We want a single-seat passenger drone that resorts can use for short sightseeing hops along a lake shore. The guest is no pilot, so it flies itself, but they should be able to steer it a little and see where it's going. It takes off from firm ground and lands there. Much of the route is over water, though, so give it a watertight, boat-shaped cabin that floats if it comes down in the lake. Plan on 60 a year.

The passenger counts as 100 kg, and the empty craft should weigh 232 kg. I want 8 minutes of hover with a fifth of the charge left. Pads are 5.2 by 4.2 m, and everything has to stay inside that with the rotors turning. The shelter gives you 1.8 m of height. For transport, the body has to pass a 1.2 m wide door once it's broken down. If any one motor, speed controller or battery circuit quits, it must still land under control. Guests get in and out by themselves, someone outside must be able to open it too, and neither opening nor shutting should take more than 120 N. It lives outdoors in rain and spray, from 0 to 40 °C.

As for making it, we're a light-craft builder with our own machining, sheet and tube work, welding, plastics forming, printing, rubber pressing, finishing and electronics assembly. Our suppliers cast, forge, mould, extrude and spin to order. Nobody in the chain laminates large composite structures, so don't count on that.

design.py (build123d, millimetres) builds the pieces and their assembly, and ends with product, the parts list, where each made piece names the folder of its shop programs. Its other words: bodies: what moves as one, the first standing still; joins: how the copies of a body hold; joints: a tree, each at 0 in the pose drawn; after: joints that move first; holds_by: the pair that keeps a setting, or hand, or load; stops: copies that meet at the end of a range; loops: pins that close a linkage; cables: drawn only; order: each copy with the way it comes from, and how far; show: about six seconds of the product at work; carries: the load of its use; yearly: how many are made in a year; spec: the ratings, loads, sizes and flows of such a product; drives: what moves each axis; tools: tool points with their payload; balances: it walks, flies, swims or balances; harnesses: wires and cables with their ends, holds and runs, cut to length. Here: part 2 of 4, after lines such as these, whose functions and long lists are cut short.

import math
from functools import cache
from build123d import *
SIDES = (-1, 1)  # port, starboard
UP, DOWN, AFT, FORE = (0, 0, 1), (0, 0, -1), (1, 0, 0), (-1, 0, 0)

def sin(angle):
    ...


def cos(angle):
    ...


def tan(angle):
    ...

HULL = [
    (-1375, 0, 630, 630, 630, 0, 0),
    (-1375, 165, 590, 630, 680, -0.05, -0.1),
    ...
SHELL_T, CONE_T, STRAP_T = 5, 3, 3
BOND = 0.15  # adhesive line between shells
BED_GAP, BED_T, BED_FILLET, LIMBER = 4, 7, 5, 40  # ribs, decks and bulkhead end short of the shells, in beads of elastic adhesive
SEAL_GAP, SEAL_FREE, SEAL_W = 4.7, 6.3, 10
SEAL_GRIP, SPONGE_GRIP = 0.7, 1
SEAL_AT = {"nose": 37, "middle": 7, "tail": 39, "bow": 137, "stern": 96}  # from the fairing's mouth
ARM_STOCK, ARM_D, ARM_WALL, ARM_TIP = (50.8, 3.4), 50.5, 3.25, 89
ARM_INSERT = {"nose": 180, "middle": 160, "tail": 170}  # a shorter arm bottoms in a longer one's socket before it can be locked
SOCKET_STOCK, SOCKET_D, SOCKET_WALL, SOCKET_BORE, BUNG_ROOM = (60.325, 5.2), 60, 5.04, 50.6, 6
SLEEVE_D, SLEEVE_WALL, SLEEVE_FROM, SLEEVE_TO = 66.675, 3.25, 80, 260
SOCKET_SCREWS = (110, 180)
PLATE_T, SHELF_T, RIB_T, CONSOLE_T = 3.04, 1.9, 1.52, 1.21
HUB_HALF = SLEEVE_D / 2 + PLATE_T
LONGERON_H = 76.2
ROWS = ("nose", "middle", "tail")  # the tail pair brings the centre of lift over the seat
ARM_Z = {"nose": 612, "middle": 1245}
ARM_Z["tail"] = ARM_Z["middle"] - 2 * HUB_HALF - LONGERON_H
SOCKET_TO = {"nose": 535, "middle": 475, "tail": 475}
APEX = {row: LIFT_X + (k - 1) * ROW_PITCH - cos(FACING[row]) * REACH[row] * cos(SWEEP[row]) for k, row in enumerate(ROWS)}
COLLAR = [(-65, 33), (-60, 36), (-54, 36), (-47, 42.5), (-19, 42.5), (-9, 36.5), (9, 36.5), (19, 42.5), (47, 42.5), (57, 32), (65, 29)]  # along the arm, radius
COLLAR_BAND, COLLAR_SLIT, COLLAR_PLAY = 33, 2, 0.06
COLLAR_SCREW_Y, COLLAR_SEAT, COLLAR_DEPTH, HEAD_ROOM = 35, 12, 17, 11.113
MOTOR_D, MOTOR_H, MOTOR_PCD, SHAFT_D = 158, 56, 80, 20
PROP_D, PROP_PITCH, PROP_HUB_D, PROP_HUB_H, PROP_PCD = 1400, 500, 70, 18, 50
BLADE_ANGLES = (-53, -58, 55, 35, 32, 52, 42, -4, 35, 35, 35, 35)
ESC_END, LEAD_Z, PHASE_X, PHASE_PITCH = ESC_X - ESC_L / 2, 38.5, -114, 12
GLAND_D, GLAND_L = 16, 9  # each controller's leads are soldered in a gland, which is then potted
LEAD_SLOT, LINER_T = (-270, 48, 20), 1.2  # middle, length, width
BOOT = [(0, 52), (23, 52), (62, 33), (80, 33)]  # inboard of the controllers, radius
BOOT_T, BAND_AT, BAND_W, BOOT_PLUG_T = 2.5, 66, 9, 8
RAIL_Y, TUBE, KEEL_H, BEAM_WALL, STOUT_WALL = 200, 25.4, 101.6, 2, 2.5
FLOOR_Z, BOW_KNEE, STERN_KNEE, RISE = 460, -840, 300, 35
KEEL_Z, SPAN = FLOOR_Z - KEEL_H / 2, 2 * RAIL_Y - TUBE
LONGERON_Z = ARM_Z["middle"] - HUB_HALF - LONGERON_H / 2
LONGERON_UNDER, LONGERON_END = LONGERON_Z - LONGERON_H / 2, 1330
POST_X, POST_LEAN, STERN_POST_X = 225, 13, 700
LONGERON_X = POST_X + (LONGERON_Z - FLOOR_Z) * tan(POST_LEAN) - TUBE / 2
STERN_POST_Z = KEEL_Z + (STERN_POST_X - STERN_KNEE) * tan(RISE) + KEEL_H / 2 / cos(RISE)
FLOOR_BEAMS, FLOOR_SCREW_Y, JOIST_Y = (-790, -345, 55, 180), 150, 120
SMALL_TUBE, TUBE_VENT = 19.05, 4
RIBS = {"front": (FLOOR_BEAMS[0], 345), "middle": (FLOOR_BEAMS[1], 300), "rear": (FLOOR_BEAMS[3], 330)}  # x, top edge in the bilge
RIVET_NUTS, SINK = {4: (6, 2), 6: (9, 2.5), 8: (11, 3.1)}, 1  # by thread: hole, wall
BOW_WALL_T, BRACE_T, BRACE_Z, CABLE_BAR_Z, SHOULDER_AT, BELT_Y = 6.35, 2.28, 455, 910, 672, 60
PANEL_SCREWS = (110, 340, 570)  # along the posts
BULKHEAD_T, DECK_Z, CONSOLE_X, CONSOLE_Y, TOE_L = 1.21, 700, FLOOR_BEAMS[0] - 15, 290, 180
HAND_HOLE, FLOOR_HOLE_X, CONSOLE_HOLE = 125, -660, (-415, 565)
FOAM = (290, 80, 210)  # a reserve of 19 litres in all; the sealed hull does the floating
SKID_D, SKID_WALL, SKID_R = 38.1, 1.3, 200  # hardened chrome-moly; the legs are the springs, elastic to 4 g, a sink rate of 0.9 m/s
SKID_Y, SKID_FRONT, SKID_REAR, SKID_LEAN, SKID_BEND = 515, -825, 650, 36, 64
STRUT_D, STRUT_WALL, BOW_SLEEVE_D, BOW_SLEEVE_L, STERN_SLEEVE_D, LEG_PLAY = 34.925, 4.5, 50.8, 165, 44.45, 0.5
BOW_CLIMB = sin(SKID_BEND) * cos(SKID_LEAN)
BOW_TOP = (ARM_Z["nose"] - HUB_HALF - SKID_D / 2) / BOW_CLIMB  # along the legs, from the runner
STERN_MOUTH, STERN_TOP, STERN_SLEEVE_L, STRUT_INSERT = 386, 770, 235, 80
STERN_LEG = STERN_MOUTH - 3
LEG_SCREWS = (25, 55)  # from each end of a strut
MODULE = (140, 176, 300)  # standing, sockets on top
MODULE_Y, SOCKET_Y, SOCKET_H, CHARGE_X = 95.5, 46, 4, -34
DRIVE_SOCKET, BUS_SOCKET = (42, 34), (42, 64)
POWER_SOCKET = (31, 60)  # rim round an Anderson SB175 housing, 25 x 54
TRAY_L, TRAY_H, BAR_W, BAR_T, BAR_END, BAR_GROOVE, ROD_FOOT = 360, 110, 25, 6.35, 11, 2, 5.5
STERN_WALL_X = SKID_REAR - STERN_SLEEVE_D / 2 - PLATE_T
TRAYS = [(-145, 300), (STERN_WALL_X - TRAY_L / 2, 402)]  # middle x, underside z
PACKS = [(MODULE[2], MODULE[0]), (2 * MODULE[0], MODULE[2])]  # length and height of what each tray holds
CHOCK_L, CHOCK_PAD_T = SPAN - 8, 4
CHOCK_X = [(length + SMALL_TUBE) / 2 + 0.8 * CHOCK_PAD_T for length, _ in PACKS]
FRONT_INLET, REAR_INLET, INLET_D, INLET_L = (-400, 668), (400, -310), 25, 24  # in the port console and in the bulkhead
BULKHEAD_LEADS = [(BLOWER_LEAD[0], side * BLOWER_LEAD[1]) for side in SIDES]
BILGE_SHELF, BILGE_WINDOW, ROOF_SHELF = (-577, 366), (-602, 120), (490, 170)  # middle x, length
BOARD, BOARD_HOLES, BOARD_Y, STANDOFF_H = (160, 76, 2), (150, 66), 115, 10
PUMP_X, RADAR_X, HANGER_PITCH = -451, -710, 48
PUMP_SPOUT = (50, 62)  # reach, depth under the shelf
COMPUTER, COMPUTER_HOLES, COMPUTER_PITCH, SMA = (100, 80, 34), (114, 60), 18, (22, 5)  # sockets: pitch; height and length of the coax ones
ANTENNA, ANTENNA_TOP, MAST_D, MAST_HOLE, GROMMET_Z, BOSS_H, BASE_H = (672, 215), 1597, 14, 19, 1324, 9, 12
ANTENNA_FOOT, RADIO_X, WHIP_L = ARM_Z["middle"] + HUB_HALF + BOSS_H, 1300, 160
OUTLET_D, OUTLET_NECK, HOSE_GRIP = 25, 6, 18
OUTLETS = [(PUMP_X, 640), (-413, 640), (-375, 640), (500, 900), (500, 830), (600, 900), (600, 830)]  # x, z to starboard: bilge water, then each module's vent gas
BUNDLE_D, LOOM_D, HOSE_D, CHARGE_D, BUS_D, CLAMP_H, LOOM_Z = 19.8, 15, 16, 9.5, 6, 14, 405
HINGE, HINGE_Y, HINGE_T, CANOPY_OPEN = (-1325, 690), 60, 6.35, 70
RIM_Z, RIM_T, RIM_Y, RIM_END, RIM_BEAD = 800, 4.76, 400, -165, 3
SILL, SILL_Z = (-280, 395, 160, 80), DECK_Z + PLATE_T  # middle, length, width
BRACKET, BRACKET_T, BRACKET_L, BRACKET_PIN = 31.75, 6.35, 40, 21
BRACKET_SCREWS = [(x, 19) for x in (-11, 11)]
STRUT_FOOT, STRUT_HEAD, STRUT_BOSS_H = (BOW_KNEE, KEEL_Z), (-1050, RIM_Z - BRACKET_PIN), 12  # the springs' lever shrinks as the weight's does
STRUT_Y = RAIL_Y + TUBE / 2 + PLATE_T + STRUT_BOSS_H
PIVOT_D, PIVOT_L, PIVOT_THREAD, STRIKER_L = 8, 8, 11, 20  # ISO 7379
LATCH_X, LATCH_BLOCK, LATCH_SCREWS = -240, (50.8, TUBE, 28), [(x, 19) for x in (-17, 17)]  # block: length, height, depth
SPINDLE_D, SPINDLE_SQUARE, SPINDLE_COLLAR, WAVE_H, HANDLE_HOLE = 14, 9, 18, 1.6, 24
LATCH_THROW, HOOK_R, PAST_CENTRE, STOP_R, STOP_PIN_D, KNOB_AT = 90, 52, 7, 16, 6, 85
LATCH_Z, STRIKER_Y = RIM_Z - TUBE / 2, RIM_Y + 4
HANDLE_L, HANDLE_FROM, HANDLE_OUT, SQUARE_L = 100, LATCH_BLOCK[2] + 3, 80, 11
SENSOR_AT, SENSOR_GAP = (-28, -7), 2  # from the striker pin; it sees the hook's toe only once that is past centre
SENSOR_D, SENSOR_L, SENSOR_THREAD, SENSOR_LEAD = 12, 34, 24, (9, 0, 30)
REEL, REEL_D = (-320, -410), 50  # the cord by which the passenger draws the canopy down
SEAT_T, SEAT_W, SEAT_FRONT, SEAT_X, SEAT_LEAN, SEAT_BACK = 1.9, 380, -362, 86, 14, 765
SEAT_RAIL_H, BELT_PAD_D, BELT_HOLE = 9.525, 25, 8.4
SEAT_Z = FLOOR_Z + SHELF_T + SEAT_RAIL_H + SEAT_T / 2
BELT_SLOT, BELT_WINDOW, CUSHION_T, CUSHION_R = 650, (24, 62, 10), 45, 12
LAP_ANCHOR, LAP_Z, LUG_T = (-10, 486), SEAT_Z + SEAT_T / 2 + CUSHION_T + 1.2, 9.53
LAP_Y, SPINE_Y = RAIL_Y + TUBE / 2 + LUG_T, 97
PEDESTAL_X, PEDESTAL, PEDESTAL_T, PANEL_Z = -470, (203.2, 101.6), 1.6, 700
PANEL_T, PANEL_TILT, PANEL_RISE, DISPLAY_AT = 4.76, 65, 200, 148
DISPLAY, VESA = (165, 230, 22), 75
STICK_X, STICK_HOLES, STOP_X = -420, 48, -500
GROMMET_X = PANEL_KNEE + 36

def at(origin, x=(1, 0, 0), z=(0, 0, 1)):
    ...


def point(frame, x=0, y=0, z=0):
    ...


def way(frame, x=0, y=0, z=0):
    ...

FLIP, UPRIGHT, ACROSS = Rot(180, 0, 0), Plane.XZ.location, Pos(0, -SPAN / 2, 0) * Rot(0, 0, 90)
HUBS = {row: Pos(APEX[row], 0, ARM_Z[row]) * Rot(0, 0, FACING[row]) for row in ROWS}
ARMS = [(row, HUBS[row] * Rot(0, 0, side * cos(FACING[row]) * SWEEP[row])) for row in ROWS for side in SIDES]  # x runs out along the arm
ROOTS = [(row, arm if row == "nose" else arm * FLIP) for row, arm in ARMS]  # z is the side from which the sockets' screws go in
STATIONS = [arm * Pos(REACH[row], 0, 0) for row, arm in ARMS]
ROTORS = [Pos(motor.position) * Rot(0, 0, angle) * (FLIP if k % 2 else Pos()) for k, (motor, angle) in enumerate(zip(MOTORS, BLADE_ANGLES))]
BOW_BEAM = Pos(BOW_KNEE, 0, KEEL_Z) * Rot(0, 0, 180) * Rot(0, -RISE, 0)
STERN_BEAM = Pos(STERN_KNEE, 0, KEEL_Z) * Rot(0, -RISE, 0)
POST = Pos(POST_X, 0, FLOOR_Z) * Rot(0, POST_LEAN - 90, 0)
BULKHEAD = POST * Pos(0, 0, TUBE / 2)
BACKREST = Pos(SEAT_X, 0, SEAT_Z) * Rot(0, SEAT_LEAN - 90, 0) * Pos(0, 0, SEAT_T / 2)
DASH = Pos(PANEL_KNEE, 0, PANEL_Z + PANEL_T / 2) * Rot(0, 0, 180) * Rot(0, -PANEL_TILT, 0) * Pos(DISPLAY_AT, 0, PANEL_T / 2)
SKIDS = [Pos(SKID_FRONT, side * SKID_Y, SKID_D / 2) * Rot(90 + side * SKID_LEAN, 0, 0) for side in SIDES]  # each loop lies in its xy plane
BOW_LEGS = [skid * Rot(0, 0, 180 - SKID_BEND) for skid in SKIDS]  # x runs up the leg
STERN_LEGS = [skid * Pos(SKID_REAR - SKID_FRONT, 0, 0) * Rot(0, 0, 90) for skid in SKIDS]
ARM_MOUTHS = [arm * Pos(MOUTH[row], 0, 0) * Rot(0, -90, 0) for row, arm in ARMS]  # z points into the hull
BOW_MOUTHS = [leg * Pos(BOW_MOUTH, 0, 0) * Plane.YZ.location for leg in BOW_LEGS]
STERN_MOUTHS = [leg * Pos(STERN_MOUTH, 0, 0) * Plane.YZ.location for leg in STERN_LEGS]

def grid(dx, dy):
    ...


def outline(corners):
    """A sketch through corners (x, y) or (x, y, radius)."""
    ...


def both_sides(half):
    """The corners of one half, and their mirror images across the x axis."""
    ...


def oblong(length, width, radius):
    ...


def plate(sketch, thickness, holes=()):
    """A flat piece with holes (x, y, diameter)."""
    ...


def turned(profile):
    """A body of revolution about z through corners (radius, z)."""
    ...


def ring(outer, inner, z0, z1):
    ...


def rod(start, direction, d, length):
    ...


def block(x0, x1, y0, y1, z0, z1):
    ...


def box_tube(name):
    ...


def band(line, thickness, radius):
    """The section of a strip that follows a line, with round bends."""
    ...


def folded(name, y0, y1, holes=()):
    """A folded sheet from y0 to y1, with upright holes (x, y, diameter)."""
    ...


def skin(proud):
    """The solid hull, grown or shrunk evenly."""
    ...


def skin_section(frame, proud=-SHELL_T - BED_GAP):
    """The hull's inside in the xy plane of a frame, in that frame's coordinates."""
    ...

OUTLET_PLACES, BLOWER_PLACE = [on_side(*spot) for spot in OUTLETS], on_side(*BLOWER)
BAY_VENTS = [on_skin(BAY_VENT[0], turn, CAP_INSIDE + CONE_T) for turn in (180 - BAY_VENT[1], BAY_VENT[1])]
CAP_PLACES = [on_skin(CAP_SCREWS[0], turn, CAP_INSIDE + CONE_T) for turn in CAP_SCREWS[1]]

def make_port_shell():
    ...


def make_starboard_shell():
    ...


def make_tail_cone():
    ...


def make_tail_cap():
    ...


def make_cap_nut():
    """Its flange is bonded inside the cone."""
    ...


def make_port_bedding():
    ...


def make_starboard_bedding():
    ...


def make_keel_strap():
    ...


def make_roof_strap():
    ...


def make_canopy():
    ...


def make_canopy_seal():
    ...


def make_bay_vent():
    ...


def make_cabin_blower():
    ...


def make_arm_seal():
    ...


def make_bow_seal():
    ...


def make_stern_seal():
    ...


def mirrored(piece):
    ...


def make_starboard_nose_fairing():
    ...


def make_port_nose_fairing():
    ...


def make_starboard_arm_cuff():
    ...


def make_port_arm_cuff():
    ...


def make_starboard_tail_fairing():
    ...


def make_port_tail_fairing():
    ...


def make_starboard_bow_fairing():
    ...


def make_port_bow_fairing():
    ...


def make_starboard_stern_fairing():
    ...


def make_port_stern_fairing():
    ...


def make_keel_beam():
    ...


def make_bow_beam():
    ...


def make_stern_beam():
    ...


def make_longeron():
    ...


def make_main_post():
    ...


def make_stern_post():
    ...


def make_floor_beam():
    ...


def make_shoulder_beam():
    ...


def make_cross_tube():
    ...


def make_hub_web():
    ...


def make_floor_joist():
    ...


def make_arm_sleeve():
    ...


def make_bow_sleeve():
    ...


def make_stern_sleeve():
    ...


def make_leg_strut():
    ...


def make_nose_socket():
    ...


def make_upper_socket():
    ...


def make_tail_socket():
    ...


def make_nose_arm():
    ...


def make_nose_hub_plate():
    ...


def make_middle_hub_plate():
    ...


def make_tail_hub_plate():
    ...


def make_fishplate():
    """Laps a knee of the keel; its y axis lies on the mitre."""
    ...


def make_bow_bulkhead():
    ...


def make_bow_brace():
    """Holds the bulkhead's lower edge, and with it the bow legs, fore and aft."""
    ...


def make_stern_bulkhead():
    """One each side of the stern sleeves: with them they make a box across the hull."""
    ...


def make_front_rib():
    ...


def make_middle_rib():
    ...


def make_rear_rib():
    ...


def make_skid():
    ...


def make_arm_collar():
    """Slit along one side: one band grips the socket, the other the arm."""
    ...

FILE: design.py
def make_lead_boot():
    (_, mouth), (straight, _), (cuff, _), (end, _) = BOOT
    return turned([(r, z) for z, r in BOOT] + [(ARM_D / 2 - SEAL_GRIP, end), (ARM_D / 2 - SEAL_GRIP, cuff + 2), (30.5, cuff), (mouth - BOOT_T, straight - 0.5), (mouth - BOOT_T, 0)])


def make_boot_plug():
    """Shuts the boot's mouth round the arm and both glands; the clamp squeezes it tight."""
    return plate(Circle(BOOT[0][1] - BOOT_T + 0.3), BOOT_PLUG_T, [(0, 0, ARM_D - 2.5)] + [(side * LEAD_Z, 0, GLAND_D - 0.6) for side in SIDES])


def make_slot_grommet():
    """Lines a lead slot in the arm."""
    _, length, wide = LEAD_SLOT
    wall = lambda outer, inner: Rot(0, 90, 0) * ring(ARM_D + 2 * outer, ARM_D - 2 * (ARM_WALL + inner), -length, length)
    groove = wall(0, 0) - extrude(SlotOverall(length + 0.2, wide + 0.2), ARM_D)
    with BuildPart() as part:
        with BuildSketch():
            SlotOverall(length + 3, wide + 3)
            SlotOverall(length - 2 * LINER_T, wide - 2 * LINER_T, mode=Mode.SUBTRACT)
        extrude(amount=ARM_D)
        add(wall(1, 1), mode=Mode.INTERSECT)
        add(groove, mode=Mode.SUBTRACT)
    return part.part


def tube_plug(d, wall):
    r, bore = d / 2, d / 2 - wall
    barbs = [corner for z in (-14, -10, -6) for corner in ((bore - 1, z), (bore + 0.6, z + 2.5), (bore - 1, z + 3))]
    return turned([(0, 0), (bore - 2.5, 0), (bore - 2.5, -14), *barbs, (bore - 1, 0), (r, 0), (r, 3, 2), (0, 3)])


def make_arm_cap():
    return tube_plug(ARM_D, ARM_WALL)


def make_leg_plug():
    """Shuts the strut's top, so that the drained skid is no way into the hull"""
    return tube_plug(STRUT_D, STRUT_WALL)


def bung_outside():
    """From the end inside the arm: a spigot that grips the arm's bore, and a lip that wipes the socket's."""
    spigot, lip = ARM_D / 2 - ARM_WALL + SEAL_GRIP, SOCKET_BORE / 2 + SEAL_GRIP
    return [(spigot - 1.5, 12), (spigot - 0.2, 9), (spigot, 0), (lip, 0), (lip, -1.5), (lip - 1.5, -4)]


def make_arm_bung():
    """Keeps the water in an arm out of the hull, and grips the bundle clear of the tube's edge."""
    wall, hole = ARM_D / 2 - ARM_WALL - 3, BUNDLE_D / 2 - 0.2
    return turned(bung_outside() + [(hole, -4), (hole, 12), (hole + 3, 12), (hole + 3.5, 0), (wall - 0.5, 0), (wall, 12)])


def make_socket_grommet():
    bore = SOCKET_D / 2 - SOCKET_WALL
    return turned([(bore - 2.5, -2.5, 2), (bore + 4, -2.5), (bore + 4, 0), (bore + 0.5, 0), (bore + 0.5, 10), (bore - 1, 14), (bore - 2.5, 14)])


def hose_clamp(d):
    with BuildPart() as part:
        add(ring(d + 1.6, d, 0, BAND_W))
        add(rod((d / 2 + 4.4, -10, BAND_W / 2), (0, 1, 0), 8, 20))
    return part.part


def make_band_clamp():
    return hose_clamp(2 * BOOT[-1][1])


def make_mouth_clamp():
    return hose_clamp(2 * BOOT[0][1])


# ---- Canopy fittings
BRACKETS = [Pos(STRUT_HEAD[0], side * (STRUT_Y + PIVOT_L), RIM_Z) * Rot(0, 0, 90 - 90 * side) * Rot(0, 180, 0) for side in SIDES]  # the flanges point outboard


def rim_edge():
    return Sketch([skin_section(Pos(0, 0, RIM_Z + RIM_T), SEAL_GAP - RIM_BEAD)])


RIM_SCREWS = [point(place, x, y)[:2] for place in BRACKETS for x, y in BRACKET_SCREWS] + [(LATCH_X + x, side * (RIM_Y + y)) for side in SIDES for x, y in LATCH_SCREWS]


def make_canopy_rim():
    inside = outline(both_sides([(-1180, 160, 80), (-1085, 230, 80), (-1010, 238, 80), (-840, 360, 300), (-480, RIM_Y, 600), (RIM_END, RIM_Y), (RIM_END, 500), (1600, 500)]))
    return plate(rim_edge() - inside, RIM_T, [(x, y, 5.5) for x, y in RIM_SCREWS + [REEL]])


def make_glazing_bead():
    """Elastic adhesive between rim and canopy; it takes up their unlike expansion."""
    edge = Pos(0, 0, RIM_Z) * rim_edge()
    with BuildPart() as part:
        add(block(HULL[0][0], RIM_END, -500, 500, RIM_Z, RIM_Z + RIM_T))
        add(skin(SEAL_GAP), mode=Mode.INTERSECT)
        extrude(edge, 2 * RIM_T, both=True, mode=Mode.SUBTRACT)
    return part.part


def make_gooseneck():
    """Swings out round the cockpit's front edge; the origin is the hinge."""
    inner, outer, top, leg = 128, 148, RIM_Z - HINGE[1], -18
    with BuildPart() as part:
        with BuildSketch():
            Circle(outer)
            add(outline([(90, top), (140, top), (140, 40)]))
            Circle(inner, mode=Mode.SUBTRACT)
            add(outline([(0, 0), (200 * cos(leg), 200 * sin(leg)), (200, top), (0, top)]), mode=Mode.INTERSECT)
            with Locations(Rot(0, 0, leg) * Pos((inner + outer) / 4, 0)):
                SlotCenterToCenter((inner + outer) / 2, outer - inner + 2)
            Circle(PIVOT_D / 2 + 0.05, mode=Mode.SUBTRACT)
        extrude(amount=HINGE_T)
    return part.part


def make_hinge_bracket():
    foot = ARM_Z["nose"] + HUB_HALF - HINGE[1]
    return plate(outline([(-11, -11, 10), (170, foot), (252, foot), (252, foot + 14, 6), (185, 11, 30), (-11, 11, 10)]), HINGE_T, [(0, 0, 6)])


def make_strut_bracket():
    with BuildPart() as part:
        extrude(Plane.YZ * outline([(0, 0), (BRACKET, 0), (BRACKET, BRACKET_T), (BRACKET_T, BRACKET_T), (BRACKET_T, BRACKET), (0, BRACKET)]), BRACKET_L / 2, both=True)
        add([rod((x, y, 0), (0, 0, 1), 5, BRACKET_T) for x, y in BRACKET_SCREWS], mode=Mode.SUBTRACT)
        add(rod((0, 0, BRACKET_PIN), (0, 1, 0), 6, BRACKET_T), mode=Mode.SUBTRACT)
    return part.part


STRUT_SHUT = math.dist(STRUT_FOOT, STRUT_HEAD)
STRUT_STROKE = ((Vector(STRUT_HEAD) - Vector(HINGE)).rotate(Axis.Z, CANOPY_OPEN) + Vector(HINGE) - Vector(STRUT_FOOT)).length - STRUT_SHUT
PISTON_AT = STRUT_SHUT - STRUT_STROKE - 60


def strut_eye(x):
    return Pos(x, 0, 0) * ring(16, PIVOT_D + 0.1, -3.8, 3.8)


def make_strut_cylinder():
    with BuildPart() as part:
        add([strut_eye(0), rod((6, 0, 0), (1, 0, 0), 7, 30), rod((34, 0, 0), (1, 0, 0), 19, STRUT_SHUT - 74)])
        add(rod((PISTON_AT - 12, 0, 0), (1, 0, 0), 16, STRUT_STROKE + 12), mode=Mode.SUBTRACT)
        add(rod((PISTON_AT, 0, 0), (1, 0, 0), 8.1, STRUT_SHUT), mode=Mode.SUBTRACT)
    return part.part


def make_strut_rod():
    with BuildPart() as part:
        add([rod((PISTON_AT - 10, 0, 0), AFT, 15.9, 10), rod((PISTON_AT, 0, 0), AFT, 8, STRUT_SHUT - PISTON_AT - 34), rod((STRUT_SHUT - 6, 0, 0), FORE, 7, 30), strut_eye(STRUT_SHUT)])
    return part.part


def make_latch_block():
    """The spindle's bearing, under the rim; z runs outboard. Its screw holes go through, so that it serves either side."""
    (length, high, deep), seat = LATCH_BLOCK, STOP_PIN_D / 2 - 0.01
    with BuildPart() as part:
        with BuildSketch():
            Rectangle(length, high)
            Circle(SPINDLE_D / 2, mode=Mode.SUBTRACT)
        extrude(amount=deep)
        add(Pos(-STOP_R, 0) * turned([(0, 0), (seat, 0), (seat, 10), (0, 10 + 0.6 * seat)]), mode=Mode.SUBTRACT)
        add([rod((x, -high / 2, z), (0, 1, 0), 5, high) for x, z in LATCH_SCREWS], mode=Mode.SUBTRACT)
    return part.part


def make_latch_lever():
    """Its straight jaw draws the canopy down and passes centre; the curved slot stops it shut and open."""
    jaw, slack = HOOK_R + PIVOT_D / 2 + 0.05, 0.7
    hook = Rot(0, 0, -PAST_CENTRE) * outline([(-12, 0), (24, 0), (24, -jaw - 13, 14), (-24, -jaw - 13, 8), (-24, -jaw, 3), (12, -jaw, 3), (12, 15 - jaw, 4), (-12, 15 - jaw, 4)])
    with BuildSketch() as sketch:
        Circle(STOP_R + 10)
        add(hook)
        with Locations((KNOB_AT / 2, 0)):
            SlotCenterToCenter(KNOB_AT, 20)
        Rectangle(SPINDLE_SQUARE + 0.2, SPINDLE_SQUARE + 0.2, mode=Mode.SUBTRACT)
        SlotArc(Edge.make_circle(STOP_R, start_angle=180 - LATCH_THROW + slack, end_angle=180 - slack), STOP_PIN_D + 0.4, mode=Mode.SUBTRACT)
    return plate(sketch.sketch, HINGE_T, [(KNOB_AT, 0, 6)])


def square(side, z0, z1):
    return block(-side / 2, side / 2, -side / 2, side / 2, z0, z1)


def make_latch_spindle():
    """A square at each end: the lever's inside, the handle's outside."""
    r, collar, deep = SPINDLE_D / 2 - 0.04, SPINDLE_COLLAR / 2, LATCH_BLOCK[2]
    with BuildPart() as part:
        add(turned([(0, -WAVE_H), (r, -WAVE_H), (r, deep), (collar, deep), (collar, HANDLE_FROM), (0, HANDLE_FROM)]))
        add([square(SPINDLE_SQUARE, -WAVE_H - 6, HANDLE_FROM + SQUARE_L), rod((0, 0, -WAVE_H - 6), DOWN, 8, 12)])
        add(rod((0, 0, HANDLE_FROM + SQUARE_L), DOWN, 5, 14), mode=Mode.SUBTRACT)
    return part.part


def make_latch_handle():
    """Works the latch from outside, and is the grip that lifts the canopy."""
    with BuildPart() as part:
        extrude(Pos(0, 0, HANDLE_OUT) * outline(both_sides([(-11, 11, 10), (HANDLE_L, 7, 6)])), 10)
        fillet(part.edges().group_by(Axis.Z)[-1], 3)
        add(rod((0, 0, HANDLE_FROM), UP, SPINDLE_COLLAR, HANDLE_OUT - HANDLE_FROM))
        add(square(SPINDLE_SQUARE + 0.1, 0, HANDLE_FROM + SQUARE_L + 0.5), mode=Mode.SUBTRACT)
        with Locations((0, 0, HANDLE_OUT + 10)):
            CounterBoreHole(2.75, 4.75, 8)
    return part.part


def make_latch_knob():
    return turned([(0, -6), (3, -6), (3, 0), (7, 0), (7, 6), (12, 18, 8), (10, 28, 6), (0, 28)])


def make_handle_grommet():
    return ring(HANDLE_HOLE + 0.6, SPINDLE_COLLAR + 0.1, -8, 4)


def make_striker_lug():
    """Stands on the sill plate, and carries the latch sensor too; the origin is the striker pin."""
    foot, front = SILL_Z + HOOK_R - LATCH_Z, SENSOR_AT[0] - 14
    return plate(outline([(front, foot), (26, foot), (10, 11, 9), (front, 11, 9)]), HINGE_T, [(0, 0, 6), (*SENSOR_AT, SENSOR_D)])


def make_latch_sensor():
    """The origin is the middle of its sensing face."""
    with BuildPart() as part:
        add([rod((0, 0, 0), UP, SENSOR_D, SENSOR_L), rod(SENSOR_LEAD, FORE, 5, SENSOR_LEAD[0])])
    return part.part


def make_sill_plate():
    """Spreads the latch's pull over the thin side deck."""
    return plate(oblong(*SILL[2:], 12), PLATE_T)


def make_cord_reel():
    with BuildPart() as part:
        extrude(oblong(REEL_D + 6, 30, 4), 4)
        add([rod((0, -10, REEL_D / 2 + 1), (0, 1, 0), REEL_D, 20), rod((0, 0, REEL_D - 2), UP, 10, 8)])
    return part.part


# ---- Cabin
def console():
    """Floor strip, wall and side deck in one; x runs outboard and y forward."""
    deck = skin_section(Pos(0, 0, DECK_Z) * Rot(0, 0, 90))
    with BuildPart() as part:
        add(folded("console", -255, -CONSOLE_X))
        add(rod((CONSOLE_Y - 5, -CONSOLE_HOLE[0], CONSOLE_HOLE[1]), AFT, HAND_HOLE, 10), mode=Mode.SUBTRACT)
        extrude(Pos(LAP_Y - LUG_T / 2, -LAP_ANCHOR[0], FLOOR_Z) * oblong(LUG_T + 10, 60, 3), CONSOLE_T, mode=Mode.SUBTRACT)
        extrude(deck, DECK_Z + 1, dir=(0, 0, 1), mode=Mode.INTERSECT)
        extrude(Plane.YZ * outline([(-203, FLOOR_Z - 1), (-203, FLOOR_Z + 12), (-255, DECK_Z - 12), (-260, DECK_Z - 12), (-260, FLOOR_Z - 1)]), 500, mode=Mode.SUBTRACT)
    return part.part


def make_starboard_console():
    return console()


def make_port_console():
    blank = mirrored(console())
    with BuildPart() as part:
        add(blank)
        add(rod((CONSOLE_Y - 5, *FRONT_INLET), AFT, INLET_D + 0.5, 10), mode=Mode.SUBTRACT)
    return part.part


def make_floor():
    with BuildPart() as part:
        add(folded("floor", -RAIL_Y, RAIL_Y, [(x, side * FLOOR_SCREW_Y, 7) for x in FLOOR_BEAMS for side in SIDES] + [(FLOOR_HOLE_X, 0, HAND_HOLE)]))
        extrude(Pos(PEDESTAL_X, 0, FLOOR_Z) * oblong(PEDESTAL[0] - 16, PEDESTAL[1] - 16, 10), SHELF_T, mode=Mode.SUBTRACT)
    return part.part


def make_inspection_port():
    """A bonded ring and its screw-out lid, with two finger wells; drawn as one"""
    r = HAND_HOLE / 2 - 0.1
    with BuildPart() as part:
        add(turned([(0, -5), (r - 4, -5), (r - 4, -8), (r, -8), (r, 0), (r + 11, 0), (r + 9, 3), (r - 3, 3), (r - 3, 1), (r - 4, 1), (r - 4, 3), (0, 3)]))
        for side in SIDES:
            extrude(Pos(side * 20, 0, 3) * oblong(26, 50, 12), -6, mode=Mode.SUBTRACT)
    return part.part


PANEL_HOLES = [(x, side * RAIL_Y, 4.5) for x in PANEL_SCREWS for side in SIDES]


def make_cabin_bulkhead():
    sheet = (Pos(603, 0) * Rectangle(1200, 1200) & skin_section(BULKHEAD, -SHELL_T - BED_GAP - 0.1)) - Pos(PANEL_SCREWS[1], 0) * oblong(500, SPAN - 20, 30)
    return plate(sheet, BULKHEAD_T, PANEL_HOLES + [(SHOULDER_AT, side * BELT_Y, BELT_PAD_D + 2) for side in SIDES] + [(*REAR_INLET, INLET_D + 0.5)] + [(*spot, 24) for spot in BULKHEAD_LEADS])


def make_service_panel():
    return plate(Pos(PANEL_SCREWS[1], 0) * oblong(540, 2 * RAIL_Y + 30, 30), BULKHEAD_T, PANEL_HOLES)


def make_buoyancy_block():
    with BuildPart() as part:
        Box(*FOAM)
    return part.part


def make_seat_pan():
    w = SEAT_W / 2
    back = outline(both_sides([(-50, w), (520, w, 80), (610, 135, 80), (SEAT_BACK - 1, 115, 55)]))
    waste = Pos(SEAT_BACK - 140, 0) * Rectangle(400, 2 * SEAT_W) - back
    with BuildPart() as part:
        add(folded("seat_pan", -w, w, [(x, side * FLOOR_SCREW_Y, 7) for x in FLOOR_BEAMS[1:3] for side in SIDES]))
        extrude(BACKREST * waste, 5, both=True, mode=Mode.SUBTRACT)
        for side in SIDES:
            extrude(BACKREST * Pos(BELT_SLOT, side * BELT_Y) * oblong(*BELT_WINDOW), 5, both=True, mode=Mode.SUBTRACT)
    return part.part


def make_seat_cheek():
    low = SEAT_Z - 6
    on_back = lambda along, out, *radius: (*point(BACKREST, along, 0, out)[::2], *radius)
    edge = outline([(SEAT_FRONT, low, 5), (SEAT_X + 5, low, 5), on_back(490, -7, 5), on_back(470, 75, 40), on_back(125, 115, 90), (SEAT_FRONT, low + 85, 40)])
    return plate(edge - Pos(LAP_ANCHOR[0], LAP_Z) * Rot(0, 0, 90) * oblong(*BELT_WINDOW), SEAT_T)


def make_seat_spine():
    """Stands on edge behind the back, and carries the head rest above the cheeks"""
    return plate(outline([(250, 0), (730, 0), (730, 10, 6), (490, 42, 200), (250, 10, 6)]), PLATE_T)


def make_belt_guide():
    high, wide, radius = BELT_WINDOW
    with BuildPart() as part:
        extrude(oblong(high + 6, wide + 6, radius + 3), 1.5)
        extrude(oblong(high - 0.2, wide - 0.2, radius), -SEAT_T - 1)
        extrude(oblong(high - 5, wide - 5, radius - 3), 5, both=True, mode=Mode.SUBTRACT)
    return part.part


def make_belt_lug():
    """Takes the lap belt's pull into the keel beam"""
    return plate(outline([(-25, -58, 4), (25, -58, 4), (25, 18, 16), (-25, 18, 16)]), LUG_T, [(0, 0, 8)])


RAIL_HOLES = [(side * FLOOR_SCREW_Y, 0, 7) for side in SIDES]


def make_seat_rail():
    return plate(Rectangle(SPAN, TUBE), SEAT_RAIL_H, RAIL_HOLES)


def make_belt_pad():
    return plate(Circle(BELT_PAD_D / 2), PLATE_T, [(0, 0, BELT_HOLE)])


def cushion(half, thickness=CUSHION_T):
    with BuildPart() as part:
        extrude(outline(both_sides(half)), thickness)
        fillet(part.edges().group_by(Axis.Z)[-1], CUSHION_R)
    return part.part


def make_seat_cushion():
    return cushion([(FLOOR_BEAMS[1] + 10, 185, 40), (FLOOR_BEAMS[2] - 10, 185, 20)])


def make_back_cushion():
    return cushion([(45, 185, 20), (505, 185, 60), (BELT_SLOT - 13, 112, 20)])


def make_head_cushion():
    return cushion([(BELT_SLOT + 14, 123, 20), (SEAT_BACK - 4, 111, 52)])


def make_armrest():
    return cushion([(-150, 36, 25), (150, 36, 25)], 30)


def make_seat_belt():
    """Two shoulder straps from the beam behind the seat, and a lap strap from the keel beams, buckled on the cushion."""
    lie, w = LAP_Z, LAP_Y + 1
    xz = lambda frame, along, out: tuple(point(frame, along, 0, out)[::2])
    knee = (xz(BACKREST, 36, CUSHION_T + 1.5)[0], lie)
    line = [xz(BULKHEAD, SHOULDER_AT + 14, PLATE_T + 1), xz(BULKHEAD, SHOULDER_AT - 18, PLATE_T + 1), xz(BACKREST, BELT_SLOT, -8), xz(BACKREST, BELT_SLOT - 2, CUSHION_T + 1.5), knee, (LAP_ANCHOR[0], lie)]
    lap = [(-w, LAP_ANCHOR[1] - 14), (-w, lie), (w, lie), (w, LAP_ANCHOR[1] - 14)]
    with BuildPart() as part:
        extrude(Plane.YZ.offset(LAP_ANCHOR[0]) * band(lap, 2, 3), 25, both=True)
        add(rod((LAP_ANCHOR[0], 0, lie), (0, 0, 1), 60, 16))
        for side in SIDES:
            extrude(Plane.XZ.offset(side * BELT_Y) * band(line, 2, 3), 25, both=True)
            add(rod(point(BULKHEAD, SHOULDER_AT, -side * BELT_Y), way(BULKHEAD, z=1), BELT_HOLE, 10), mode=Mode.SUBTRACT)
        add(rod((LAP_ANCHOR[0], -w - 2, LAP_ANCHOR[1]), (0, 1, 0), BELT_HOLE, 2 * w + 4), mode=Mode.SUBTRACT)
    return part.part


PANEL_THREADS = [(STICK_X + x, y, 4) for x, y in grid(STICK_HOLES, STICK_HOLES)] + [(STOP_X, 0, 16)]


def make_instrument_panel():
    with BuildPart() as part:
        add(folded("instrument_panel", -55, 55, PANEL_THREADS + [(STICK_X, 0, 44), (GROMMET_X, 0, 24)]))
        add([DASH * rod((x, y, 0), DOWN, 4.5, PANEL_T) for x, y in grid(VESA, VESA)], mode=Mode.SUBTRACT)  # VESA 75
    return part.part


def make_display():
    high, wide, deep = DISPLAY
    with BuildPart() as part:
        extrude(oblong(high, wide, 12), deep)
        chamfer(part.edges().group_by(Axis.Z)[0], 5)
        extrude(Pos(0, 0, deep - 1) * oblong(high - 20, wide - 20, 3), 1, mode=Mode.SUBTRACT)
        add([rod((x, y, 0), (0, 0, 1), 4, 9) for x, y in grid(VESA, VESA)], mode=Mode.SUBTRACT)
    return part.part


STICK_BALL, STICK_SWING = 6, 20


def make_stick_base():
    throat = lambda z: (5 / cos(STICK_SWING) + (z - STICK_BALL) * tan(STICK_SWING), z)
    with BuildPart() as part:
        add(plate(oblong(60, 60, 6), 3, [(x, y, 4.5) for x, y in grid(STICK_HOLES, STICK_HOLES)]))
        add(turned([(0, -40), (21, -40), (21, 1), (26, 1), (26, 6), (17, 22), throat(22), throat(STICK_BALL), (0, STICK_BALL)]))
        with Locations((0, 0, STICK_BALL)):
            Sphere(13.1, mode=Mode.SUBTRACT)
    return part.part


def make_stick_grip():
    with BuildPart() as part:
        Sphere(13)
        add(turned([(0, 0), (5, 0), (5, 32), (19, 34), (19, 38), (13, 44, 8), (17, 80, 60), (14, 102, 20), (21, 122, 8), (0, 124)]))
    return part.part


def make_stop_switch():
    return turned([(0, -32), (7, -32), (7, -8), (8, -8), (8, 0), (22, 0), (24, 26), (21, 26), (20, 4), (7, 4), (7, 14), (16, 14), (16, 22, 4), (0, 24)])


def make_antenna_base():
    """Its lead is fitted while the frame is open; the mast screws into it from outside."""
    return turned([(0, -8), (3, -8), (3, 0), (8, 0), (8, BASE_H), (4, BASE_H), (4, BASE_H - 9), (0, BASE_H - 9)])


def make_antenna():
    top, r = ANTENNA_TOP - ANTENNA_FOOT - BASE_H, MAST_D / 2
    return turned([(0, -8), (4, -8), (4, 0), (r, 0), (r, top - 160), (12.5, top - 148), (12.5, top, 6), (0, top)])


def make_radio_whip():
    return turned([(0, -8), (4, -8), (4, 0), (MAST_D / 2, 0), (MAST_D / 2, 20), (4, WHIP_L, 3), (0, WHIP_L)])


def make_mast_grommet():
    return ring(MAST_HOLE + 0.8, MAST_D - 0.6, -16, 16)


def grommet(wall):
    return turned([(9, -1.5), (12.8, -1.5), (12.8, 0), (12.1, 0), (12.1, wall), (15, wall), (14, wall + 1.5), (9, wall + 1.5)])


def make_panel_grommet():
    return grommet(PANEL_T)


def make_bulkhead_grommet():
    return grommet(BULKHEAD_T)


# ---- Batteries and electrics
def make_battery_tray():
    return folded("battery_tray", -TRAY_L / 2, TRAY_L / 2, [(0, side * 100, 8) for side in SIDES])  # drains


def make_battery_bar():
    """Tie rods in its slots draw it down on a lying module."""
    flat, travel = oblong(2 * CHOCK_X[0] + 2 * BAR_END, BAR_W, 6), CHOCK_X[0] - CHOCK_X[1]
    return plate(flat - [Pos(side * sum(CHOCK_X) / 2, 0) * SlotCenterToCenter(travel + 2, 6.6) for side in SIDES], BAR_T)


def make_battery_beam():
    """Tie rods draw it down on two standing modules; it keeps them from tipping toward the seat."""
    return box_tube("battery_beam")


def make_battery_module():
    thick, wide, high = MODULE
    with BuildPart() as part:
        extrude(oblong(thick, wide, 8), high)
        with BuildSketch(Plane.XZ), Locations((0, high / 2)):  # the hold-down bar lies in a groove
            Rectangle(thick, high)
            RectangleRounded(thick - 2 * BAR_GROOVE, high - 2 * BAR_GROOVE, 3, mode=Mode.SUBTRACT)
        extrude(amount=TUBE / 2 + 0.1, both=True, mode=Mode.SUBTRACT)
        for side in SIDES:
            extrude(Pos(0, side * SOCKET_Y, high) * oblong(*POWER_SOCKET, 3), SOCKET_H)  # SB175 sockets
            add([rod((x, side * y, high), UP, d, SOCKET_H) for (x, y), d in ((DRIVE_SOCKET, 13), (BUS_SOCKET, 18))])  # M8 and M12 sockets
        add(rod((CHARGE_X, -SOCKET_Y, high), UP, 20, SOCKET_H))  # M12 power socket for charging
        add(rod((CHARGE_X, SOCKET_Y, high), UP, OUTLET_D, SOCKET_H))  # push-in socket for the vent hose, over the burst disc
        add(rod((CHARGE_X, SOCKET_Y, high + SOCKET_H), DOWN, HOSE_D + 0.2, HOSE_GRIP), mode=Mode.SUBTRACT)
    return part.part


def make_charge_inlet():
    r = INLET_D / 2
    return turned([(0, -INLET_L), (r - 1.5, -INLET_L), (r - 1.5, -12), (r, -12), (r, 0), (18, 0), (18, 3), (15, 3), (15, 5), (16.5, 5), (16.5, 18, 3), (0, 18)])


def hanger_holes(x):
    return [(x, 0, 18)] + [(x, side * HANGER_PITCH / 2, 4.5) for side in SIDES]


def make_bilge_shelf():
    """Looms, a hand, the pump and the radar pass its window."""
    x, length = BILGE_SHELF
    sheet = Pos(x, 0) * oblong(length, 2 * RAIL_Y, 8) - Pos(BILGE_WINDOW[0], 0) * oblong(BILGE_WINDOW[1], 150, 20)
    return plate(sheet, SHELF_T, hanger_holes(PUMP_X) + hanger_holes(RADAR_X) + [(x + u, side * 148, 56) for u in (-140, -65, 65) for side in SIDES])


def make_roof_shelf():
    holes = [(x, side * BOARD_Y + y, 4.2) for x, y in grid(*BOARD_HOLES) for side in SIDES]
    return plate(oblong(ROOF_SHELF[1], 2 * RAIL_Y, 8), SHELF_T, holes + [(x, y, 5.4) for x, y in grid(*COMPUTER_HOLES)])


def make_hub_board():
    return plate(oblong(*BOARD[:2], 3), BOARD[2], [(x, y, 3.2) for x, y in grid(*BOARD_HOLES)])


def make_flight_computer():
    length, wide, high = COMPUTER
    with BuildPart() as part:
        extrude(oblong(length, wide, 6), high)
        chamfer(part.edges().group_by(Axis.Z)[-1], 2)
        add(plate(oblong(length + 28, wide, 6), 3, [(x, y, 4.5) for x, y in grid(*COMPUTER_HOLES)]))
        add([rod((length / 2, k * COMPUTER_PITCH, SMA[0]), AFT, 6.35, SMA[1]) for k in (-1, 0, 1)])  # SMA sockets
        add([rod((0, side * COMPUTER_PITCH, high), UP, 13, SOCKET_H) for side in SIDES])  # M8 sockets
    return part.part


def make_radar():
    with BuildPart() as part:
        extrude(oblong(80, 70, 8), 24)
        chamfer(part.edges().group_by(Axis.Z)[-1], 4)
        add([rod((0, side * HANGER_PITCH / 2, 0), (0, 0, 1), 4, 10) for side in SIDES], mode=Mode.SUBTRACT)
    return part.part


def make_bilge_pump():
    with BuildPart() as part:
        add(turned([(0, 0), (30, 0), (30, 80), (36, 84), (36, 104), (0, 104)]))
        add(rod((0, 0, PUMP_SPOUT[1]), (0, -1, 0), OUTLET_D, PUMP_SPOUT[0]))
        add(rod((0, -PUMP_SPOUT[0], PUMP_SPOUT[1]), (0, 1, 0), HOSE_D + 0.2, HOSE_GRIP), mode=Mode.SUBTRACT)  # push-in socket
        with Locations((0, 0, 98)), PolarLocations(35, 12):  # strainer
            Box(8, 5, 12, mode=Mode.SUBTRACT)
        add([rod((0, side * HANGER_PITCH / 2, 0), (0, 0, 1), 4, 10) for side in SIDES], mode=Mode.SUBTRACT)
    return part.part


def make_hull_outlet():
    """A through-hull fitting with a push-in socket for the hose, and a bar across its mouth against debris."""
    r, socket, bore, end = OUTLET_D / 2 - 0.1, HOSE_D / 2 + 0.1, HOSE_D / 2 - 1.5, -OUTLET_NECK - HOSE_GRIP
    with BuildPart() as part:
        add(turned([(socket, end), (r, end), (r, 0.1), (17, 0.1), (15, 3), (bore, 3), (bore, -OUTLET_NECK), (socket, -OUTLET_NECK)]))
        add(block(-socket, socket, -0.5, 0.5, -OUTLET_NECK, 2))
    return part.part


def clip(d, height):
    """A latching loop on a bonded foot; it squeezes what it holds."""
    with BuildPart() as part:
        extrude(oblong(22, d + 14, 3), 2.5)
        add([block(-6, 6, -0.3 * d - 1, 0.3 * d + 1, 0, height), rod((-6, 0, height), AFT, d + 4.4, 12)])
        add(rod((-6, 0, height), AFT, d - 0.2, 12), mode=Mode.SUBTRACT)
    return part.part


def make_cable_clamp():
    return clip(BUNDLE_D, CLAMP_H)


def make_cable_clip():
    return clip(LOOM_D, CLAMP_H)


def make_charge_clip():
    return clip(CHARGE_D, CLAMP_H)


def make_hose_clip():
    return clip(HOSE_D, CLAMP_H)


# ---- Standard parts
def screw(head, d, length, key):
    top = head[-1][1]
    with BuildPart() as part:
        add(turned([(0, -length), (0.4 * d, -length), (d / 2, 0.1 * d - length), *head, (0, top)]))
        with BuildSketch(Plane.XY.offset(top)):
            RegularPolygon(key / 2, 6, major_radius=False)
        extrude(amount=-0.55 * key, mode=Mode.SUBTRACT)
    return part.part


def cap_screw(d, length):
    head, key = {3: (5.5, 2.5), 4: (7, 3), 5: (8.5, 4), 6: (10, 5)}[d]
    return screw([(d / 2, 0), (head / 2, 0), (head / 2, 0.9 * d), (0.45 * head, d)], d, length, key)


def button_screw(d, length):
    head, key = {3: (5.7, 2), 4: (7.6, 2.5), 5: (9.5, 3), 6: (10.5, 4), 8: (14, 5)}[d]
    return screw([(d / 2, 0), (head / 2, 0), (head / 2, 0.08 * d), (0.45 * head, 0.22 * d), (0.25 * head, 0.55 * d)], d, length, key)


def shoulder_screw(length):
    r = PIVOT_D / 2
    return screw([(3, 0), (r, 0), (r, length), (6.5, length), (6.5, length + 5.5)], 6, PIVOT_THREAD, 4)


def nut(d, flats, high, collar=0):
    with BuildPart() as part:
        with BuildSketch():
            RegularPolygon(flats / 2, 6, major_radius=False)
        extrude(amount=high)
        if collar:
            add(turned([(0, high), (0.47 * flats, high), (0.4 * flats, high + collar), (0, high + collar)]))
        Hole(d / 2)
    return part.part


def make_clinch_nut():
    return turned([(2, -0.9), (2.7, -0.9), (2.7, 0), (3.95, 0), (3.95, 2), (2, 2)])


def rivet_thread(d):
    """Where a rivet nut's thread starts and ends, under its head."""
    return -RIVET_NUTS[d][1] - 2, -RIVET_NUTS[d][1] - 2 - 1.4 * d

def rivet_nut(d):
    """Countersunk, as set: its sleeve has bulged under the wall."""
    r, wall, (start, end) = RIVET_NUTS[d][0] / 2, RIVET_NUTS[d][1], rivet_thread(d)
    return turned([(d / 2 + 0.3, 0), (r + SINK, 0), (r, -SINK), (r, -wall), (r + 1.2, -wall), (r + 1.2, -wall - 1), (r, start), (r, end), (d / 2, end), (d / 2, start), (d / 2 + 0.3, start)])


# ---- Places of the copies
def pair(frame, y):
    return [Pos(0, side * y, 0) * frame for side in SIDES]


def spread(frames, spots, z=0, turn=Pos()):
    return [frame * Pos(spot[0], spot[1], z) * turn for frame in frames for spot in spots]


def along(rows, distance, frames=ROOTS):
    return [arm * Pos(distance(row), 0, 0) for row, arm in frames if row in rows]


def copies(piece, places):
    return [place * piece for place in places]


def upright_pair(x, y, z, thickness):
    """Two flat pieces standing lengthwise, their inner faces at y."""
    return [Pos(x, -y, z) * UPRIGHT, Pos(x, y + thickness, z) * UPRIGHT]


def outward(x, y, z):
    return [at((x, side * y, z), z=(0, side, 0)) for side in SIDES]


def plumb(leg):
    """The frame of a leg, turned so that its z axis lies in an upright plane."""
    x = Vector(way(leg, 1))
    return at(leg.position, x, Vector(0, 0, 1) - x * x.Z)


def hub_plates(row):
    return [HUBS[row] * Pos(0, 0, z) for z in (-HUB_HALF, SLEEVE_D / 2)]


def arm_start(row):
    return SOCKET_TO[row] - ARM_INSERT[row]


COLLARS = [place * Rot(-90, 0, 0) for place in along(ROWS, SOCKET_TO.get, ARMS)]  # slit down
BOOTS = [station * Pos(ESC_END - 0.5, 0, 0) * Rot(0, -90, 0) * Rot(0, 0, 180) for station in STATIONS]
SEALS = [mouth * Pos(0, 0, SEAL_AT[kind]) for mouth, kind in zip(ARM_MOUTHS + BOW_MOUTHS + STERN_MOUTHS, (kind for kind in SEAL_AT for _ in SIDES))]
FISHPLATES = [place * Rot(0, 0, lean) for x, lean in ((BOW_KNEE, -RISE / 2), (STERN_KNEE, RISE / 2)) for place in upright_pair(x, RAIL_Y + TUBE / 2, KEEL_Z, PLATE_T)]
PROPS = [Pos(point(rotor, z=MOTOR_H + PROP_HUB_H / 2)) * Rot(0, 0, angle) for rotor, angle in zip(ROTORS, BLADE_ANGLES)]
BOW_RAKE = math.degrees(math.atan2(cos(SKID_BEND), BOW_CLIMB))
BOW_WALL = Pos(point(BOW_LEGS[0], BOW_TOP)[0], 0, ARM_Z["nose"] - HUB_HALF) * Rot(0, -90 - BOW_RAKE, 0) * Pos(-(BOW_SLEEVE_D / 2 + BOW_WALL_T) * tan(BOW_RAKE), 0, -BOW_SLEEVE_D / 2 - BOW_WALL_T)
STERN_TUBES = [leg * Rot(90, 0, 0) for leg in STERN_LEGS]  # z points aft
CABLE_BAR = Pos(STERN_POST_X, 0, CABLE_BAR_Z)
CROSS_TUBES = [BOW_BEAM * Pos(110, 0, -20), CABLE_BAR, Pos(APEX["middle"] + 65, 0, LONGERON_UNDER + 16) * Rot(0, -90, 0), STERN_BEAM * Pos(930, 0, -20)]
BRACE_X = [x + (BRACE_Z - z) * tan(lean) for (x, _, z), lean in ((point(BOW_WALL), -BOW_RAKE), (point(CROSS_TUBES[0], TUBE / 2), RISE))]
BILGE, ROOF = Pos(0, 0, FLOOR_Z - KEEL_H - SHELF_T), Pos(ROOF_SHELF[0], 0, LONGERON_Z + LONGERON_H / 2)
ON_TUBE = Pos(0, 0, TUBE / 2)
CLAMP_ROWS = {
    "nose": [(BILGE * Pos(-525, 0, SHELF_T) * Rot(0, 0, 180), MODULE_Y), (BILGE * Pos(-690, 0, SHELF_T) * Rot(0, 0, 180), MODULE_Y), (CROSS_TUBES[0] * ON_TUBE, 35)],
    "middle": [(CABLE_BAR * ON_TUBE, MODULE_Y), (CROSS_TUBES[2] * ON_TUBE, 20)],
    "tail": [(CABLE_BAR * FLIP * ON_TUBE, MODULE_Y), (CROSS_TUBES[3] * ON_TUBE, 30)],
}
CLAMPS = [(k, Pos(0, SIDES[k % 2] * y, 0) * frame) for k, (row, _) in enumerate(ARMS) for frame, y in CLAMP_ROWS[row]]  # arm, place


def loom_clips(side):
    """Down a main post, forward outside the keel beam, and in under the bilge shelf."""
    y, out = side * (RAIL_Y + TUBE / 2), (0, side, 0)
    places = [at(point(POST, x, y, -3), way(POST, -1), out) for x in range(530, 0, -140)] + [at((POST_X - 13, y, LOOM_Z + 15), (-0.8, 0, -0.6), out)]
    places += [at((x, y, LOOM_Z), FORE, out) for x in range(130, -520, -128)]
    return places + [at(point(BILGE, BILGE_WINDOW[0] + 22, side * 130), (0, -side, 0), DOWN)]


CLIPS = loom_clips(-1) + loom_clips(1)
HOSE_CLIPS = [at((x, RAIL_Y - 11 * shelf, FLOOR_Z - KEEL_H - SHELF_T * shelf), (0, 1, 0), DOWN) for (x, _), shelf in zip(OUTLETS, (1, 1, 0))]
TRAY_FLOORS = [Pos(x, 0, z + RIB_T) for x, z in TRAYS]
MODULES = pair(TRAY_FLOORS[0] * Pos(MODULE[2] / 2, 0, MODULE[0] / 2) * Rot(0, -90, 0), MODULE_Y) + spread(TRAY_FLOORS[1:], grid(MODULE[0], 2 * MODULE_Y))
CHOCKS = [floor * Pos(side * x, -side * CHOCK_L / 2, SMALL_TUBE / 2) * Rot(0, 0, 90 * side) for floor, x in zip(TRAY_FLOORS, CHOCK_X) for side in SIDES]  # y points at the modules
TIES = [spread([floor], grid(2 * x, 2 * MODULE_Y)) for floor, x in zip(TRAY_FLOORS, CHOCK_X)]
TIE_SEATS = [high - BAR_GROOVE + bar for (_, high), bar in zip(PACKS, (BAR_T, TUBE))]
TIE_LENGTHS = [5 * math.ceil(seat / 5) + 5 for seat in TIE_SEATS]
INLETS = [at((FRONT_INLET[0], CONSOLE_T / 2 - CONSOLE_Y, FRONT_INLET[1]), z=(0, 1, 0)), BULKHEAD * Pos(*REAR_INLET, BULKHEAD_T)]
CHARGE_CLIPS = [Pos(FRONT_INLET[0] + 20, -RAIL_Y, FLOOR_Z - KEEL_H) * Rot(0, 0, -90) * FLIP, at((FRONT_INLET[0], -CONSOLE_Y - CONSOLE_T / 2, FLOOR_Z + 25), UP, (0, -1, 0))]
BOARD_FEET = pair(ROOF * Pos(0, 0, SHELF_T) * Rot(0, 180, 0), BOARD_Y)  # they hang under the roof, sockets down
BOARDS = [foot * Pos(0, 0, STANDOFF_H) for foot in BOARD_FEET]
FLIGHT_COMPUTER = ROOF * FLIP
PUMP, RADAR = (BILGE * Pos(x, 0, 0) * FLIP for x in (PUMP_X, RADAR_X))
ANTENNAS = pair(Pos(ANTENNA[0], 0, ANTENNA_FOOT), ANTENNA[1]) + [Pos(RADIO_X, 0, ARM_Z["tail"] - HUB_HALF - BOSS_H) * FLIP]  # the radio's hangs in the plastic tail
STICK, STOP = (Pos(x, 0, PANEL_Z + PANEL_T) for x in (STICK_X, STOP_X))
PORTS = [at((CONSOLE_HOLE[0], side * (CONSOLE_Y - CONSOLE_T / 2), CONSOLE_HOLE[1]), z=(0, -side, 0)) for side in SIDES] + [Pos(FLOOR_HOLE_X, 0, FLOOR_Z + SHELF_T)]
STRUT_WAY = Vector(STRUT_HEAD[0] - STRUT_FOOT[0], 0, STRUT_HEAD[1] - STRUT_FOOT[1]).normalized()
STRUTS = pair(at((STRUT_FOOT[0], 0, STRUT_FOOT[1]), STRUT_WAY, (0, 1, 0)), STRUT_Y + PIVOT_L / 2)
GAS_SPRINGS = spread(STRUTS, [(STRUT_SHUT, 0)], 0, Rot(0, 0, 180))  # rod down, so that the oil wets the seal and damps the end of the stroke
LATCHES = outward(LATCH_X, RIM_Y, LATCH_Z)  # shut: handle and lever point aft
STRIKERS = [place * FLIP for place in outward(LATCH_X, STRIKER_Y, LATCH_Z - HOOK_R)]
SENSORS = outward(LATCH_X + SENSOR_AT[0], RIM_Y - WAVE_H + SENSOR_GAP, LATCH_Z - HOOK_R + SENSOR_AT[1])
SENSOR_NUTS = outward(LATCH_X + SENSOR_AT[0], STRIKER_Y + HINGE_T, LATCH_Z - HOOK_R + SENSOR_AT[1])
PIVOTS = outward(HINGE[0], HINGE_Y, HINGE[1]) + outward(STRUT_FOOT[0], STRUT_Y, STRUT_FOOT[1]) + [place * FLIP for place in outward(STRUT_HEAD[0], STRUT_Y + PIVOT_L, STRUT_HEAD[1])]
PIVOT_NUTS = spread(PIVOTS[:2] + STRIKERS, [(0, 0)], -HINGE_T, FLIP) + spread(PIVOTS[4:], [(0, 0)], -BRACKET_T, FLIP)
BELT_GUIDES = spread([BACKREST], [(BELT_SLOT, side * BELT_Y) for side in SIDES], -SEAT_T, FLIP) + [place * Rot(0, 0, 90) for place in outward(LAP_ANCHOR[0], SEAT_W / 2 + SEAT_T, LAP_Z)]
SHOULDER_ANCHORS = spread([BULKHEAD], [(SHOULDER_AT, side * BELT_Y) for side in SIDES])
LAP_ANCHORS = outward(LAP_ANCHOR[0], LAP_Y + 2, LAP_ANCHOR[1])
FLOOR_SCREWS = [[(x, side * FLOOR_SCREW_Y) for x in beams for side in SIDES] for beams in (FLOOR_BEAMS[::3], FLOOR_BEAMS[1:3])]
HERE, CENTRE = [Pos()], [(0, 0)]

if __name__ == "__main__":
    assembly = Compound(children=[
        Pos() * make_port_shell(),  # Port shell-1
        Pos() * make_starboard_shell(),  # Starboard shell-1
        Pos() * make_tail_cone(),  # Tail cone-1
        Pos() * make_tail_cap(),  # Tail cap-1
        *copies(make_cap_nut(), spread(CAP_PLACES, CENTRE, -CONE_T - 2 * BOND)),  # Cap nut
        *copies(button_screw(4, 12), CAP_PLACES),  # Cap screw
        Pos() * make_port_bedding(),  # Port bedding-1
        Pos() * make_starboard_bedding(),  # Starboard bedding-1
        Pos() * make_keel_strap(),  # Keel strap-1
        Pos() * make_roof_strap(),  # Roof strap-1
        Pos() * make_canopy(),  # Canopy-1
        Pos() * make_canopy_seal(),  # Canopy seal-1
        ARM_MOUTHS[0] * make_port_nose_fairing(),  # Port nose fairing-1
        ARM_MOUTHS[1] * make_starboard_nose_fairing(),  # Starboard nose fairing-1
        ARM_MOUTHS[2] * make_port_arm_cuff(),  # Port arm cuff-1
        ARM_MOUTHS[3] * make_starboard_arm_cuff(),  # Starboard arm cuff-1
        ARM_MOUTHS[4] * make_port_tail_fairing(),  # Port tail fairing-1
        ARM_MOUTHS[5] * make_starboard_tail_fairing(),  # Starboard tail fairing-1
        BOW_MOUTHS[0] * make_port_bow_fairing(),  # Port bow fairing-1
        BOW_MOUTHS[1] * make_starboard_bow_fairing(),  # Starboard bow fairing-1
        STERN_MOUTHS[0] * make_port_stern_fairing(),  # Port stern fairing-1
        STERN_MOUTHS[1] * make_starboard_stern_fairing(),  # Starboard stern fairing-1
        *copies(make_arm_seal(), SEALS[:6]),  # Arm seal
        *copies(make_bow_seal(), SEALS[6:8]),  # Bow seal
        *copies(make_stern_seal(), SEALS[8:]),  # Stern seal
        BLOWER_PLACE * make_cabin_blower(),  # Cabin blower-1
        *copies(make_bay_vent(), BAY_VENTS),  # Bay vent
        *copies(make_keel_beam(), pair(Pos(BOW_KNEE, 0, KEEL_Z), RAIL_Y)),  # Keel beam
        *copies(make_bow_beam(), pair(BOW_BEAM, RAIL_Y)),  # Bow beam
        *copies(make_stern_beam(), pair(STERN_BEAM, RAIL_Y)),  # Stern beam
        *copies(make_fishplate(), FISHPLATES),  # Fishplate
        *copies(make_longeron(), pair(Pos(LONGERON_X, 0, LONGERON_Z), RAIL_Y)),  # Longeron
        *copies(make_main_post(), pair(POST, RAIL_Y)),  # Main post
        *copies(make_stern_post(), pair(Pos(STERN_POST_X, 0, STERN_POST_Z) * Rot(0, -90, 0), RAIL_Y)),  # Stern post
        *copies(make_floor_beam(), [Pos(x, 0, FLOOR_Z - TUBE / 2) * ACROSS for x in FLOOR_BEAMS]),  # Floor beam
        *copies(make_floor_joist(), pair(Pos(FLOOR_BEAMS[0] + TUBE / 2, 0, FLOOR_Z - SMALL_TUBE / 2) * FLIP, JOIST_Y)),  # Floor joist
        POST * Pos(SHOULDER_AT, 0, 0) * ACROSS * make_shoulder_beam(),  # Shoulder beam-1
        *copies(make_cross_tube(), [frame * ACROSS for frame in CROSS_TUBES]),  # Cross tube
        *copies(make_nose_hub_plate(), hub_plates("nose")),  # Nose hub plate
        *copies(make_middle_hub_plate(), hub_plates("middle")),  # Middle hub plate
        *copies(make_tail_hub_plate(), hub_plates("tail")),  # Tail hub plate
        *copies(make_hub_web(), [place for hub in HUBS.values() for place in pair(hub * Pos(-82, 0, 0), RAIL_Y)]),  # Hub web
        *copies(make_arm_sleeve(), along(ROWS, lambda row: SLEEVE_FROM)),  # Arm sleeve
        BOW_WALL * make_bow_bulkhead(),  # Bow bulkhead-1
        Pos(0, 0, BRACE_Z) * make_bow_brace(),  # Bow brace-1
        *copies(make_stern_bulkhead(), [Pos(x + PLATE_T, 0, 0) * Rot(0, -90, 0) for x in (STERN_WALL_X, SKID_REAR + STERN_SLEEVE_D / 2)]),  # Stern bulkhead
        *copies(make_bow_sleeve(), [plumb(leg) * Pos(BOW_TOP - BOW_SLEEVE_L, 0, 0) for leg in BOW_LEGS]),  # Bow sleeve
        *copies(make_stern_sleeve(), spread(STERN_TUBES, [(STERN_TOP - STERN_SLEEVE_L, 0)])),  # Stern sleeve
        Plane.YZ.offset(RIBS["front"][0]).location * make_front_rib(),  # Front rib-1
        Plane.YZ.offset(RIBS["middle"][0]).location * make_middle_rib(),  # Middle rib-1
        Plane.YZ.offset(RIBS["rear"][0]).location * make_rear_rib(),  # Rear rib-1
        *copies(make_skid(), SKIDS),  # Skid
        *copies(make_leg_strut(), spread(STERN_TUBES, [(STERN_LEG - STRUT_INSERT, 0)])),  # Leg strut
        *copies(make_leg_plug(), spread(STERN_TUBES, [(STERN_TOP, 0)], 0, Plane.YZ.location)),  # Leg plug
        *copies(button_screw(6, 10), spread(STERN_TUBES, [(STERN_LEG - STRUT_INSERT + x, 0) for x in LEG_SCREWS], SKID_D / 2)),  # Leg screw
        *copies(button_screw(6, 16), spread(STERN_TUBES, [(STERN_TOP - x, 0) for x in LEG_SCREWS], STERN_SLEEVE_D / 2 + PLATE_T)),  # Sleeve screw
        *copies(make_nose_socket(), along(["nose"], lambda row: SLEEVE_FROM)),  # Nose socket
        *copies(make_upper_socket(), along(["middle"], lambda row: SLEEVE_FROM)),  # Upper socket
        *copies(make_tail_socket(), along(["tail"], lambda row: SLEEVE_FROM)),  # Tail socket
        *copies(cap_screw(5, 12), spread([arm for _, arm in ROOTS], [(r, 0) for r in SOCKET_SCREWS], HUB_HALF)),  # Socket screw
        *copies(make_socket_grommet(), spread(along(ROWS, lambda row: SLEEVE_FROM), CENTRE, 0, Plane.YZ.location)),  # Socket grommet
        *copies(make_arm_collar(), COLLARS),  # Arm collar
        *copies(cap_screw(6, 25), spread(COLLARS, [(side * COLLAR_BAND, COLLAR_SCREW_Y) for side in SIDES], COLLAR_SEAT)),  # Collar screw
        *copies(button_screw(6, 20), spread(COLLARS, [(-COLLAR_BAND, 0)], COLLAR[3][1])),  # Locking screw
        *copies(make_nose_arm(), along(["nose"], arm_start, ARMS)),  # Nose arm
